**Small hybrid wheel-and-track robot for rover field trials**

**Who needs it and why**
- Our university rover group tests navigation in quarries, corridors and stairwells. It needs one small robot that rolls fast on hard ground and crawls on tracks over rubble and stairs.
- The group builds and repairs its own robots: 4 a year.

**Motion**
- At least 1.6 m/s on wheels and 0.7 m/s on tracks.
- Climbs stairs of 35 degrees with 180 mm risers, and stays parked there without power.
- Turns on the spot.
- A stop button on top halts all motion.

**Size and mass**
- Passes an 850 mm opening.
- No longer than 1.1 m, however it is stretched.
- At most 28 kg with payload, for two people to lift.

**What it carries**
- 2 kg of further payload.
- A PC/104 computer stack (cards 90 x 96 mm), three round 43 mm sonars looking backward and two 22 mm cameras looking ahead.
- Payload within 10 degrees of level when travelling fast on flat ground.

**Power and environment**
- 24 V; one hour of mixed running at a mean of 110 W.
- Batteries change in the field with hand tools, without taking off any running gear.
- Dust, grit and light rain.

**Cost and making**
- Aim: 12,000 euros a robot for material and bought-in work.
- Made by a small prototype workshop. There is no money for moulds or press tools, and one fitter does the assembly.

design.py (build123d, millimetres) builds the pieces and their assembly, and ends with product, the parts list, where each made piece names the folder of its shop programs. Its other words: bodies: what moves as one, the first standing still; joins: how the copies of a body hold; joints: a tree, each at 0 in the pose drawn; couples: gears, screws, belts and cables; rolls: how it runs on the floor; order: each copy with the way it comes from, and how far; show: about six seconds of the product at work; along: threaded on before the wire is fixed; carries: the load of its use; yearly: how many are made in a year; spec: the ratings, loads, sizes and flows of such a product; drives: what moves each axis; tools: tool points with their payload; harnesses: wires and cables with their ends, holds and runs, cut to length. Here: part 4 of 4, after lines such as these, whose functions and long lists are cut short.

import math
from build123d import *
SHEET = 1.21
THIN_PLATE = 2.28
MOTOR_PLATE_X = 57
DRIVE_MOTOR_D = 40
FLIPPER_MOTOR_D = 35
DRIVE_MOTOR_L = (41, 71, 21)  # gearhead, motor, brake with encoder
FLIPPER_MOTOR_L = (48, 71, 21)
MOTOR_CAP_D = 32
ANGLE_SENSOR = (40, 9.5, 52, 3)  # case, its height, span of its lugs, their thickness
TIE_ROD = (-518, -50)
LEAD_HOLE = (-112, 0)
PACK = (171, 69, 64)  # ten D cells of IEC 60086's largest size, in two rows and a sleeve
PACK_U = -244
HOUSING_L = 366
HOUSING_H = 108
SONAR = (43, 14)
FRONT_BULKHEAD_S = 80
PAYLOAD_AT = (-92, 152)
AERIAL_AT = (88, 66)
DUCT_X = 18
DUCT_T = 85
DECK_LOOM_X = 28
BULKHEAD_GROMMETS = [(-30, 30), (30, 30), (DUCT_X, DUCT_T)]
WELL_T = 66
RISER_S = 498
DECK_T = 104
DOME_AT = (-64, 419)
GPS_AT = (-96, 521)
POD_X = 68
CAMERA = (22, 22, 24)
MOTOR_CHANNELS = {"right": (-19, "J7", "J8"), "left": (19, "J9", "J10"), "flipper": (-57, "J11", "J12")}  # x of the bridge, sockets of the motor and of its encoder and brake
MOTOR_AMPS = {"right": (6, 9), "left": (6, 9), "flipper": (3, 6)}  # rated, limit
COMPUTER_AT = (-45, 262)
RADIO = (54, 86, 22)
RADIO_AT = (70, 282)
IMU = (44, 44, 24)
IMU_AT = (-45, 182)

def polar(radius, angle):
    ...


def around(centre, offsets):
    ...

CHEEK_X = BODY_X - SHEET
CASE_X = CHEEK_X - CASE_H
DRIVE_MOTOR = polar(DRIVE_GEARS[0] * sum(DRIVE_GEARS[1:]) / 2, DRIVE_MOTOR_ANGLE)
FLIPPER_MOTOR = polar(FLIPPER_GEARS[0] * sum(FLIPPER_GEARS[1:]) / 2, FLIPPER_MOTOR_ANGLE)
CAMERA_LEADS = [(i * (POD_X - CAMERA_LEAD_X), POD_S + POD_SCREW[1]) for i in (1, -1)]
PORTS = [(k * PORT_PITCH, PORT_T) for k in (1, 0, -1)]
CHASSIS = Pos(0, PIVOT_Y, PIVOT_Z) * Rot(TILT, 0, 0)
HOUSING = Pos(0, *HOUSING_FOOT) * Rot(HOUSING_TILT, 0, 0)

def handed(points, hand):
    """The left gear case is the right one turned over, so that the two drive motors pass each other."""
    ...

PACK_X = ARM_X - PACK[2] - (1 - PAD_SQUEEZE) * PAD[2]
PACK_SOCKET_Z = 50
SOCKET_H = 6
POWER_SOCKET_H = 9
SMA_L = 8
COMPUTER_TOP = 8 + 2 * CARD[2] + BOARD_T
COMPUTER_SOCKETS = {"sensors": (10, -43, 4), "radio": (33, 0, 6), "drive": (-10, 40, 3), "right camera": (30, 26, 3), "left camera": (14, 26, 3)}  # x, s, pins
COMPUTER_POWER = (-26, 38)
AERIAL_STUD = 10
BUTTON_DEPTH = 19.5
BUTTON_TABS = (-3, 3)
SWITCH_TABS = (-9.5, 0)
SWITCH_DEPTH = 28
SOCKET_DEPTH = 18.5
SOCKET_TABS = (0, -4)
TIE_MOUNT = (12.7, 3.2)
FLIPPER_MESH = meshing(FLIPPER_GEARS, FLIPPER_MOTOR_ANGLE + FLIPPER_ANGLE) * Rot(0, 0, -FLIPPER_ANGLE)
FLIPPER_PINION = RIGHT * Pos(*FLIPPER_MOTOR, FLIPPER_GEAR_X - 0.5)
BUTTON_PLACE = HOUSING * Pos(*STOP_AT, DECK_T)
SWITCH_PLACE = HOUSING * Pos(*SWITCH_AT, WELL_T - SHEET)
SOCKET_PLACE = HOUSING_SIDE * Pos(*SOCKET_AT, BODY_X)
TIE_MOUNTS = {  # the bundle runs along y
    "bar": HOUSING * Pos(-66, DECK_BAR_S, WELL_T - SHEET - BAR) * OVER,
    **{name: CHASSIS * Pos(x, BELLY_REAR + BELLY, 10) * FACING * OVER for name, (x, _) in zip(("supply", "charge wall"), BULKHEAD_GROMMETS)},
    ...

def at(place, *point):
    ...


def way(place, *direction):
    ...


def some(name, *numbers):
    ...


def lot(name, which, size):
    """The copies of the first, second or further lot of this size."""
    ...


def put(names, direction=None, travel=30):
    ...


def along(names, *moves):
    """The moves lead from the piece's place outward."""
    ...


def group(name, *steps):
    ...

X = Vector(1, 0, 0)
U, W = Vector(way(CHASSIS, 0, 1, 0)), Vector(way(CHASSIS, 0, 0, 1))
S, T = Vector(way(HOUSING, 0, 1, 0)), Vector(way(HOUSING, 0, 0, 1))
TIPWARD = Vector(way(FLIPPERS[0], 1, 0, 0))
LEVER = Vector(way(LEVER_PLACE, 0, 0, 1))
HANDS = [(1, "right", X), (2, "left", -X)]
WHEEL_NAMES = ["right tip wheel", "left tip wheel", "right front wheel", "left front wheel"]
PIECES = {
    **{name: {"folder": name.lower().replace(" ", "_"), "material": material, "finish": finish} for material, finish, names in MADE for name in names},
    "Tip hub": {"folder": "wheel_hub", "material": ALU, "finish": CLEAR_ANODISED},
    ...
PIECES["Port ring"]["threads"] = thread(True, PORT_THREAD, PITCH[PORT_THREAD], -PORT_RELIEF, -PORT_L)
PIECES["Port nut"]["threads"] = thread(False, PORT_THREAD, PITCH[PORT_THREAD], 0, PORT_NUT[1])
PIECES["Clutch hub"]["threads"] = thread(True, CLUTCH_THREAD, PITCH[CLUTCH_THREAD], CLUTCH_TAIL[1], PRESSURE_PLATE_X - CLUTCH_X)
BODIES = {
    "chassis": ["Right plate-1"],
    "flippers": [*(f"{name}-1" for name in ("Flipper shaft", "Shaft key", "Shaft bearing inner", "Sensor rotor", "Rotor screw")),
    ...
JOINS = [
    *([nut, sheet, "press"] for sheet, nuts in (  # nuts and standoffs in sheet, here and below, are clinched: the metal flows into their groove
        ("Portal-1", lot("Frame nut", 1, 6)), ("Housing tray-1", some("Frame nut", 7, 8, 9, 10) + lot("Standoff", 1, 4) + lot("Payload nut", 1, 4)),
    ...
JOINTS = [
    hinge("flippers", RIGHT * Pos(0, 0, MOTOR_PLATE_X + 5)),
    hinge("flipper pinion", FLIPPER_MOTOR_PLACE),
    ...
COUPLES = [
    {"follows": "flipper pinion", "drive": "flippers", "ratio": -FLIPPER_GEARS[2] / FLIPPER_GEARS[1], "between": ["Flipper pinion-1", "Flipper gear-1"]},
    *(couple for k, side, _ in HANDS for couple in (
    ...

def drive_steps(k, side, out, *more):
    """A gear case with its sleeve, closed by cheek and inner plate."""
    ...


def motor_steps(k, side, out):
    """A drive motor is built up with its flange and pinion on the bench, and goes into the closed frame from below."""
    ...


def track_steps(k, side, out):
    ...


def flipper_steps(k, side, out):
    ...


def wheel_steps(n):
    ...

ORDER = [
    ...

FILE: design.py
    group("cross shaft", put("Flipper shaft-1"), put("Shaft key-1", TIPWARD, 10), put("@clutch", X, 260), put("Clutch screw-1", TIPWARD, 10)),
    put("@cross shaft", -X, 220),
    group("flipper drive", put("Motor plate-1"), put(["Flipper motor-1", "Flipper motor shaft-1"], -X, 40), put(lot("Motor screw", 1, 4), X),
          put("Motor key-3", way(FLIPPER_PINION * FLIPPER_MESH, 1, 0, 0), 10), put("Flipper pinion-1", X)),
    put(lot("Motor post", 1, 3), -X), along("@flipper drive", X * -24, T * 70), put(lot("Post screw", 1, 3), -X, 35),
    put([*lot("Cross bar", 1, 3), "Tie rod-1"], -X), put([*lot("Bar screw", 1, 3), "Rod screw-1"], X),
    group("portal", put("Portal-1"), put(some("Frame nut", 1, 2), -X, 10), put(some("Frame nut", 3, 4), X, 10), put(some("Frame nut", 5, 6), -T, 10)),
    put("@portal", -X), put(some("Frame screw", 1, 2), X),
    *drive_steps(*HANDS[1], put(some("Case plug", 1, 2), X, 10), put(["Angle sensor-1", "Sensor rotor-1"], X), put(some("Back screw", 5, 6), X)),
    put("@left side", -X, 330), put(lot("Bar screw", 2, 3) + some("Frame screw", 5, 6) + ["Rod screw-2"], -X), put("Rotor screw-1", U, 10),
    *motor_steps(*HANDS[1]), *motor_steps(*HANDS[0]),
    *(along(names, W * 18, U * -25, W * 110) for names in (lot("Board spacer", 1, 6), "Drive board-1", lot("Drive board screw", 1, 6))), put("Tie mount-1", -T),
    group("belly", put("Belly pan-1"), put(some("Tie mount", 2, 3), U)), put("@belly", -W, 100), put(lot("Belly screw", 1, 6), -W),
    group("front bulkhead", put("Front bulkhead-1"), put(some("Cover nut", 1, 2), T, 10), put(some("Cover nut", 3, 4), -T, 10)),
    group("rear bulkhead", put("Rear bulkhead-1"), put(some("Cover nut", 5, 6), T, 10), put(some("Cover nut", 7, 8), -T, 10), put(some("Grommet", 1, 2, 3), -S, 10),
          put(some("Cover stay", 1, 2), -S), put(some("Stay screw", 3, 4), S)),
    group("tray", put("Housing tray-1"), put(some("Frame nut", 7, 8), -X, 10), put(some("Frame nut", 9, 10), X, 10), put(lot("Standoff", 1, 4) + lot("Payload nut", 1, 4), -T), put(lot("Payload screw", 1, 4), T),
          put(["Charge socket-1", "Socket cap-1"], X), put(["Panel nut-2", "Tie mount-9", "Cover gasket-1"], -X, 40), put("Cover gasket-2", X),
          put("@front bulkhead", T, 110), put(["Computer-1", "Radio-1", "Inertial unit-1"], T, 110), put(lot("Floor screw", 1, 2) + lot("Unit screw", 1, 8), -T),
          put(["Sensor board-1", *some("Tie mount", 4, 5, 6)], T, 110), put(lot("Board screw", 1, 4), T),
          put("@rear bulkhead", S, 300), put(lot("Floor screw", 2, 2), -T), put(some("Stay screw", 1, 2), -S)),
    put("@tray", T, 90), put(some("Portal screw", 1, 2), T), put(some("Frame screw", 3, 4), X), put(some("Frame screw", 7, 8), -X),
    *track_steps(*HANDS[0]), *track_steps(*HANDS[1]), *flipper_steps(*HANDS[0]), *flipper_steps(*HANDS[1]),
    group("deck", put("Deck-1"), put(some("Deck nut", 1, 2), S, 10), put("Grommet-4", -S, 10), put(some("Cheek block", 1, 2), -T), put(some("Deck screw", 3, 4), T),
          put(some("Tie mount", 7, 8, 13, 14, 15), -T), put("Tie mount-12", T), along(["Main switch-1", "Switch lever-1"], T * -13, LEVER * -25),
          along("Panel nut-1", T * 12, LEVER * 25), put(["Stop switch-1", "Stop button-1"], T), put("Stop switch nut-1", -T),
          put(["Compass-1", "GPS receiver-1", "Camera bar-1"], T, 45), put(some("Camera", 1, 2), T), put(lot("Sensor screw", 1, 4) + lot("Camera screw", 1, 4), -T),
          put(["Dome-1", "Cable duct-1", *some("Camera pod", 1, 2)], T, 100), put(lot("Shell screw", 1, 5) + lot("Pod screw", 1, 4), -T), put(some("Window", 1, 2), S, 10)),
    along("@deck", S * 4 + T * 5, T * 120), put(some("Deck screw", 1, 2), T), put(some("Nose screw", 1, 2), U), put(some("Lip screw", 1, 2), -S),
    *(put(f"Cheek screw-{k}", out, 100) for k, _, out in HANDS), {"put": ["Bay sealant-1"], "in_place": "poured"},
    group("cover", put("Housing cover-1"), put(some("Cover nut", 9, 10, 11), T, 10), put(lot("Port ring", 1, 3), -S), put(lot("Port nut", 1, 3), S), put(lot("Sonar", 1, 3), S),
          put("Aerial-1", T), put("Aerial nut-1", -T)),
    along("@cover", S * -24 + T * 2, T * 120), put(lot("Cover screw", 1, 4), T), put(some("Floor screw", 5, 6, 7), -T),
    *(step for n in (1, 2, 3, 4) for step in wheel_steps(n)),
]

# Electrics
# Rails: PACK, 24 V, from two 12 V packs in series, each with its own 30 A fuse and cut-out. VM, 24 V, 15 A rated and 24 A at the current limits, is PACK behind a 25 A fuse and the 30 A stop relay.
#   AUX, 24 V behind a 2 A fuse of its own and the main switch, feeds the stop button and the converter. RUN is AUX behind the stop button: relay coil and brakes. +5V, 3 A, comes from the converter.
# Drive board: right and left motor (6 A, limit 9 A) and flipper motor (3 A, limit 6 A) each on a DRV8245 and a JST VH plug; the encoder and brake of each on JST PH, the brake on a BC817;
#   the stop button opens the relay, which cuts all three bridges, and lets all three brakes close; the flippers' angle sensor on a timer input; the compass on a serial input;
#   the charge socket behind a 2 A fuse and a diode.
# Sensor board: three sonars, the inertial unit and the GPS receiver, each on JST PH. Computer: both boards, both cameras, and by Ethernet the radio. There is no fan, and no cable crosses a joint.

def in_housing(*point):
    return at(HOUSING, *point)


def in_chassis(*point):
    return at(CHASSIS, *point)


def on_board(name, ref, **more):
    return {"board": f"{name} board-1", "ref": ref, "keyed": "by a label, and cut to length", **more}


def lead(copy, point, out, by="lead", **more):
    return {"on": copy, "by": by, "at": point, "out": list(out), **more}


def plug(copy, by, point, out=T, **more):
    return lead(copy, point, out, by, row=list(X), keyed="by a label, and cut to length", **more)


def on_computer(name, **more):
    x, s, pins = COMPUTER_SOCKETS[name]
    return plug("Computer-1", f"JST PH {pins}", in_housing(COMPUTER_AT[0] + x, COMPUTER_AT[1] + s, SHEET + COMPUTER_TOP + SOCKET_H), **more)


def tied(name, bundle, **more):
    place = TIE_MOUNTS[name]
    return {"tie": f"Tie mount-{list(TIE_MOUNTS).index(name) + 1}", "at": at(place, 0, 0, TIE_MOUNT[1] + bundle / 2), "along": way(place, 0, 1, 0), **more}


def wires(start, end, size, amps, **colours):
    """Wires from pin to like pin, one for each net."""
    return [[net.replace("V5", "+5V").replace("V24", "+24V"), f"{start}.{pin}", f"{end}.{pin}", f"{size} {colour}", amps] for pin, (net, colour) in enumerate(colours.items(), 1)]


def signals(start, end, third, fourth, amps=0.1):
    return wires(start, end, "AWG26", amps, V5="red", GND="black", **{third: "yellow", fourth: "white"})


def motor_wires(name, start, end):
    return wires(start, end, "AWG18 silicone", MOTOR_AMPS[name][0], **{f"{name.upper()}_M1": "red", f"{name.upper()}_M2": "black"})


def cap_wires(name, start, end):
    """For the encoder and the brake in a motor's rear cap."""
    n = name.upper()
    return wires(start, end, "AWG26", 0.2, V5="red", GND="black", **{f"{n}_A": "yellow", f"{n}_B": "white", "RUN": "orange", f"{n}_BRAKE": "blue"})


def link(name, after, start, end, cores, *way_points, cover="twisted", holds=None):
    """A harness of one run, from end a to end b."""
    return {"name": name, "after": after, "ends": {"a": start, "b": end}, "holds": holds or {}, "runs": [{"via": ["a", *way_points, "b"], "cover": cover}], "wires": cores}


def motor_lead(copy, axis, x, diameter, angle=180):
    u, w = polar(1, angle)
    return lead(copy, in_chassis(x, *around(axis, [polar(diameter / 2, angle)])[0]), U * u + W * w, row=list(X))


def side_harnesses(k, side, out):
    hand, (x, motor, encoder) = out.X, MOTOR_CHANNELS[side]
    axis, cap, angle = handed([DRIVE_MOTOR], hand)[0], hand * (CASE_X - sum(DRIVE_MOTOR_L) + 5), (135, 180)[k - 1]
    pack = dict(MID="black", PACK="red") if hand > 0 else dict(GND="black", MID="red")
    return [
        link(f"{side.title()} pack", f"Tie mount-{k + 9}", lead(f"Battery pack-{k}", in_chassis(hand * (PACK_X + PACK_SOCKET_Z), PACK_U + PACK[0] / 2, 0), U, "XT60", row=list(W), after=f"@{side} pack", fitted_in_place=True),
             on_board("Drive", f"J{3 - k}"), wires("a", "b", "AWG14 silicone", 17, **pack), 85, "core", 64, in_chassis(hand * 130, *LEAD_HOLE), "cheek", 95, in_chassis(hand * 80, -140, 18),
             cover="sleeve", holds={"core": tied(f"{side} pack", 7.4), "cheek": {"by": f"Lead grommet-{k}", "at": in_chassis(hand * CHEEK_X, *LEAD_HOLE), "along": list(X)}}),
        link(f"{side.title()} motor", "Belly screw-1", motor_lead(f"Drive motor-{k}", axis, x, DRIVE_MOTOR_D, angle), on_board("Drive", motor), motor_wires(side, "a", "b"), 65, in_chassis(x, -99, 9 - 8 * hand)),
        link(f"{side.title()} encoder", "Belly screw-1", motor_lead(f"Drive motor-{k}", axis, cap, MOTOR_CAP_D, angle), on_board("Drive", encoder), cap_wires(side, "a", "b"), (65, 80)[k - 1], in_chassis(cap, -99, 6 - 10 * hand)),
    ]


def video(start, end):
    return {"kind": "2x0.08 screened cable", "d": 2, "from": start, "to": end, "cores": [["+5V", "1", "1", "red", 0.1], [start.upper(), "2", "2", "yellow", 0.01], ["GND", "3", "3", "screen", 0.1]]}


FLIPPER_CAP_X = MOTOR_PLATE_X - sum(FLIPPER_MOTOR_L[:2])
SWITCH_PINS = {str(k): at(SWITCH_PLACE, x, 0, -SWITCH_DEPTH) for k, x in enumerate(SWITCH_TABS, 1)}
SOCKET_PINS = {str(k): at(SOCKET_PLACE, 0, y, -SOCKET_DEPTH) for k, y in enumerate(SOCKET_TABS, 1)}
BUTTON_PINS = {str(k): at(BUTTON_PLACE, s, 0, -BUTTON_DEPTH) for k, s in enumerate(BUTTON_TABS, 1)}
THROUGH_BULKHEAD = [[in_housing(x, HOUSING_L + s, t) for s in (10, -10)] for x, t in BULKHEAD_GROMMETS]
WITH_DECK = {"after": "Deck screw-1"}

HARNESSES = [
    *(harness for hand in HANDS for harness in side_harnesses(*hand)),
    {"name": "Flipper motor", "after": "Belly screw-1",
     "ends": {"motor": motor_lead("Flipper motor-1", FLIPPER_MOTOR, FLIPPER_CAP_X + 5, FLIPPER_MOTOR_D), "bridge": on_board("Drive", MOTOR_CHANNELS["flipper"][1]),
              "cap": motor_lead("Flipper motor-1", FLIPPER_MOTOR, FLIPPER_CAP_X - 8, MOTOR_CAP_D), "input": on_board("Drive", MOTOR_CHANNELS["flipper"][2])},
     "holds": {"bar": tied("bar", 5.5)},
     "runs": [["motor", 65, "bar"], ["cap", 65, "bar"], *(["bar", length, in_chassis(x, -116, 20), end] for end, length, x in (("bridge", 85, -58), ("input", 90, -70)))],
     "wires": motor_wires("flipper", "motor", "bridge") + cap_wires("flipper", "cap", "input")},
    link("Flipper angle", "Belly screw-1", motor_lead("Angle sensor-1", (0, 0), ANGLE_SENSOR[1] / 2 - CASE_X, ANGLE_SENSOR[0], 205), on_board("Drive", "J13"),
         wires("a", "b", "AWG26", 0.02, V5="red", GND="black", ANGLE="yellow"), 140, in_chassis(-76, -60, -16), in_chassis(-71, -90, -12)),
    {"name": "Computer supply", "after": "Portal screw-1",
     "ends": {"supply": on_board("Drive", "J6"), "serial": on_board("Drive", "J14"), "port": on_computer("drive"),
              "inlet": plug("Computer-1", "JST VH 2", in_housing(*around(COMPUTER_AT, [COMPUTER_POWER])[0], SHEET + COMPUTER_TOP + POWER_SOCKET_H))},
     "holds": {"wall": tied("supply", 4.5), "fork": {"at": in_housing(-42, 335, 48), "along": list(T - S - X * 0.6)}},
     "runs": [["supply", 40, "wall"], ["serial", 45, "wall"], {"via": ["wall", 103, in_chassis(-30, -192, 36), *THROUGH_BULKHEAD[0], "fork"], "cover": "braid"},
              ["fork", 65, in_housing(-64, 310, 70), "inlet"], ["fork", 50, in_housing(-53, 312, 62), "port"]],
     "wires": wires("supply", "inlet", "AWG20", 2.5, V5="red", GND="black") + wires("serial", "port", "AWG26", 0.01, GND="black", TO_DRIVE="yellow", FROM_DRIVE="white")},

    link("Charge socket", "Portal screw-1", on_board("Drive", "J4"), lead("Charge socket-1", SOCKET_PINS["1"], -X, "spade 2.8", pins=SOCKET_PINS), wires("a", "b", "AWG22", 1.5, CHARGE="red", GND="black"),
         42, "wall", 123, in_chassis(30, -192, 36), *THROUGH_BULKHEAD[1], "rear", 118, "front", 95, in_housing(40, 168, 22), holds={name: tied(f"charge {name}", 3.4) for name in ("wall", "rear", "front")}),
    link("Main switch", "Portal screw-1", on_board("Drive", "J3"), lead("Main switch-1", SWITCH_PINS["1"], -T, "spade 6.3", pins=SWITCH_PINS),
         wires("a", "b", "AWG20 silicone", 1.5, STANDBY="red", AUX="red"), 140, in_chassis(58, -135, 15)),
    link("Stop button", "Stop switch nut-1", on_board("Drive", "J5", after="@deck"), lead("Stop switch-1", BUTTON_PINS["1"], -T, "solder", pins=BUTTON_PINS), wires("a", "b", "AWG24", 0.6, AUX="red", RUN="orange"),
         150, in_chassis(0, -150, 25), "well", 50, holds={"well": tied("stop", 3)}),
    link("Compass", "Compass-1", on_board("Drive", "J15", after="@deck"), lead("Compass-1", in_housing(*DOME_AT, WELL_T), -T), signals("a", "b", "MOSI", "FROM_COMPASS"),
         150, in_chassis(-95, -190, 20), "well", 34, holds={"well": tied("compass", 2.5)}),
    link("Sensor board", "Board screw-1", on_board("Sensor", "J6"), on_computer("sensors"), signals("a", "b", "TO_SENSORS", "FROM_SENSORS", 0.3), 125, in_housing(-10, 185, 60)),
    link("Inertial unit", "Board screw-1", on_board("Sensor", "J4"), plug("Inertial unit-1", "JST PH 4", in_housing(*IMU_AT, SHEET + IMU[2] + SOCKET_H)), signals("a", "b", "SDA", "SCL"), 70, in_housing(-37, 160, 46)),
    link("Radio", "Board screw-1", on_computer("radio"), plug("Radio-1", "JST PH 6", in_housing(*RADIO_AT, SHEET + RADIO[2] + SOCKET_H)),  # supply and the two pairs of 10BASE-T
         wires("a", "b", "AWG26", 0.4, V5="red", GND="black", TX_P="orange", TX_N="white", RX_P="green", RX_N="yellow"), 110, in_housing(28, 270, 60)),
    *(link(f"Sonar {k}", "Board screw-1", on_board("Sensor", f"J{k}"), plug(f"Sonar-{k}", "JST PH 4", in_housing(x, SONAR[1] + SOCKET_H, t), S), signals("a", "b", f"PING{k}", f"ECHO{k}"),
           140, in_housing(0.55 * x, FRONT_BULKHEAD_S, 55)) for k, (x, t) in enumerate(PORTS, 1)),
    {"name": "Aerial", "after": "Board screw-1",
     "ends": {"aerial": lead("Aerial-1", in_housing(*AERIAL_AT, HOUSING_H - AERIAL_STUD - SMA_L), -T, "SMA"),
              "radio": lead("Radio-1", in_housing(RADIO_AT[0], RADIO_AT[1] - RADIO[1] / 2 - SMA_L, SHEET + RADIO[2] / 2), -S, "SMA")},
     "holds": {"wall": tied("aerial", 1.8)},
     "runs": [["aerial", 125, in_housing(94, 85, 22), "wall", 125, in_housing(95, 172, 54), in_housing(72, 196, 18), "radio"]],
     "cables": [{"kind": "RG178 coax", "d": 1.8, "from": "aerial", "to": "radio"}]},
    {"name": "Deck sensors", "after": "Camera screw-1",
     "ends": {**{f"{side} camera": lead(f"Camera-{k}", in_housing(out.X * (POD_X - CAMERA[0] / 2), CAMERA_LEADS[0][1], DECK_T + THIN_PLATE + CAMERA[2] - 5), -out, "solder") for k, side, out in HANDS},
              **{f"{side} input": on_computer(f"{side} camera", **WITH_DECK) for _, side, _ in HANDS},
              "gps": lead("GPS receiver-1", in_housing(*GPS_AT, DECK_T), -T), "board": on_board("Sensor", "J5", **WITH_DECK)},
     "holds": {"nose": tied("nose", 3.5), "deck": tied("gps deck", 2.5), "riser": tied("riser", 4.5), "duct": tied("duct", 4.7), "fork": {"at": in_housing(12, 330, 82), "along": list(S), **WITH_DECK}, "floor": tied("gps", 2.5, **WITH_DECK)},
     "runs": [*([f"{side} camera", length, in_housing(*hole, DECK_T), in_housing((hole[0] + DECK_LOOM_X) / 2, hole[1] - 6, 88), "nose"] for (_, side, _), hole, length in zip(HANDS, CAMERA_LEADS, (88, 136))),
              ["nose", 41, "riser"], ["gps", 85, in_housing(-78, 545, 94), "deck", 90, in_housing(10, 560, 97), "riser"],
              {"via": ["riser", 111, in_housing(DUCT_X + 2, RISER_S, DUCT_T), "duct", 112, *THROUGH_BULKHEAD[2], "fork"], "cover": "braid"},
              ["fork", 75, in_housing(-10, 295, 74), "right input"], ["fork", 85, in_housing(-24, 298, 76), "left input"],
              {"via": ["fork", 145, in_housing(14, 295, 72), in_housing(10, 255, 16), "floor", 108, in_housing(24, 152, 32), "board"], "cover": "twisted"}],
     "wires": signals("gps", "board", "SDA", "SCL"),
     "cables": [video(f"{side} camera", f"{side} input") for _, side, _ in HANDS]},
]

product = {
    "name": "Hybrid wheel-and-track urban robot",
    "yearly": 4,
    "pieces": PIECES,
    "bodies": BODIES,
    "joins": JOINS,
    "joints": JOINTS,
    "couples": COUPLES,
    "drives": [
        *({"joint": f"{side} drive", "by": [f"Drive motor-{k}", f"Drive motor shaft-{k}"], "rated": 8.6, "peak": 13, "speed": 660, "brake": True} for k, side, _ in HANDS),
        {"joint": "flippers", "by": ["Flipper motor-1", "Flipper motor shaft-1"], "rated": 28, "peak": 56, "speed": 90, "brake": True},
    ],
    # It travels flippers first, the way its stereo cameras look; the sonars guard it when it backs.
    "rolls": {"along": [0, 1, 0], "wheels": [[name, f"Tyre-{n}"] for n, name in enumerate(WHEEL_NAMES, 1)], "driven_by": "right tip wheel"},  # both tip wheels drive, each from its own motor, and so do the tracks
    "tools": [{"on": "Housing tray-1", "at": at(HOUSING, *PAYLOAD_AT, SHEET), "payload_kg": 2}],
    "carries": [{"on": ["Housing tray-1"], "newtons": 20}],
    "harnesses": HARNESSES,
    "order": ORDER,
    "show": [
        {"move": {"right drive": -180, "left drive": -180}, "seconds": 1.5},
        {"move": {"flippers": 75}, "seconds": 1.5},
        {"move": {"flippers": 0}, "seconds": 1.5},
        {"move": {"right drive": 0, "left drive": 0}, "seconds": 1.5},
    ],
    "spec": {"grams": 20000, "volts": 24, "watts": 110, "run_hours": 1,
             "loads": [{"joint": "flippers", "newton_metres": 62}, *({"joint": f"{side} drive", "newton_metres": 13} for _, side, _ in HANDS),
                       {"on": "Tie rod-1", "newtons": 220, "way": [0, 0, 1], "at": in_chassis(0, *TIE_ROD)}]},  # the clutch as it slips; the drives at their current limit; the robot lifted by its tie rod
}
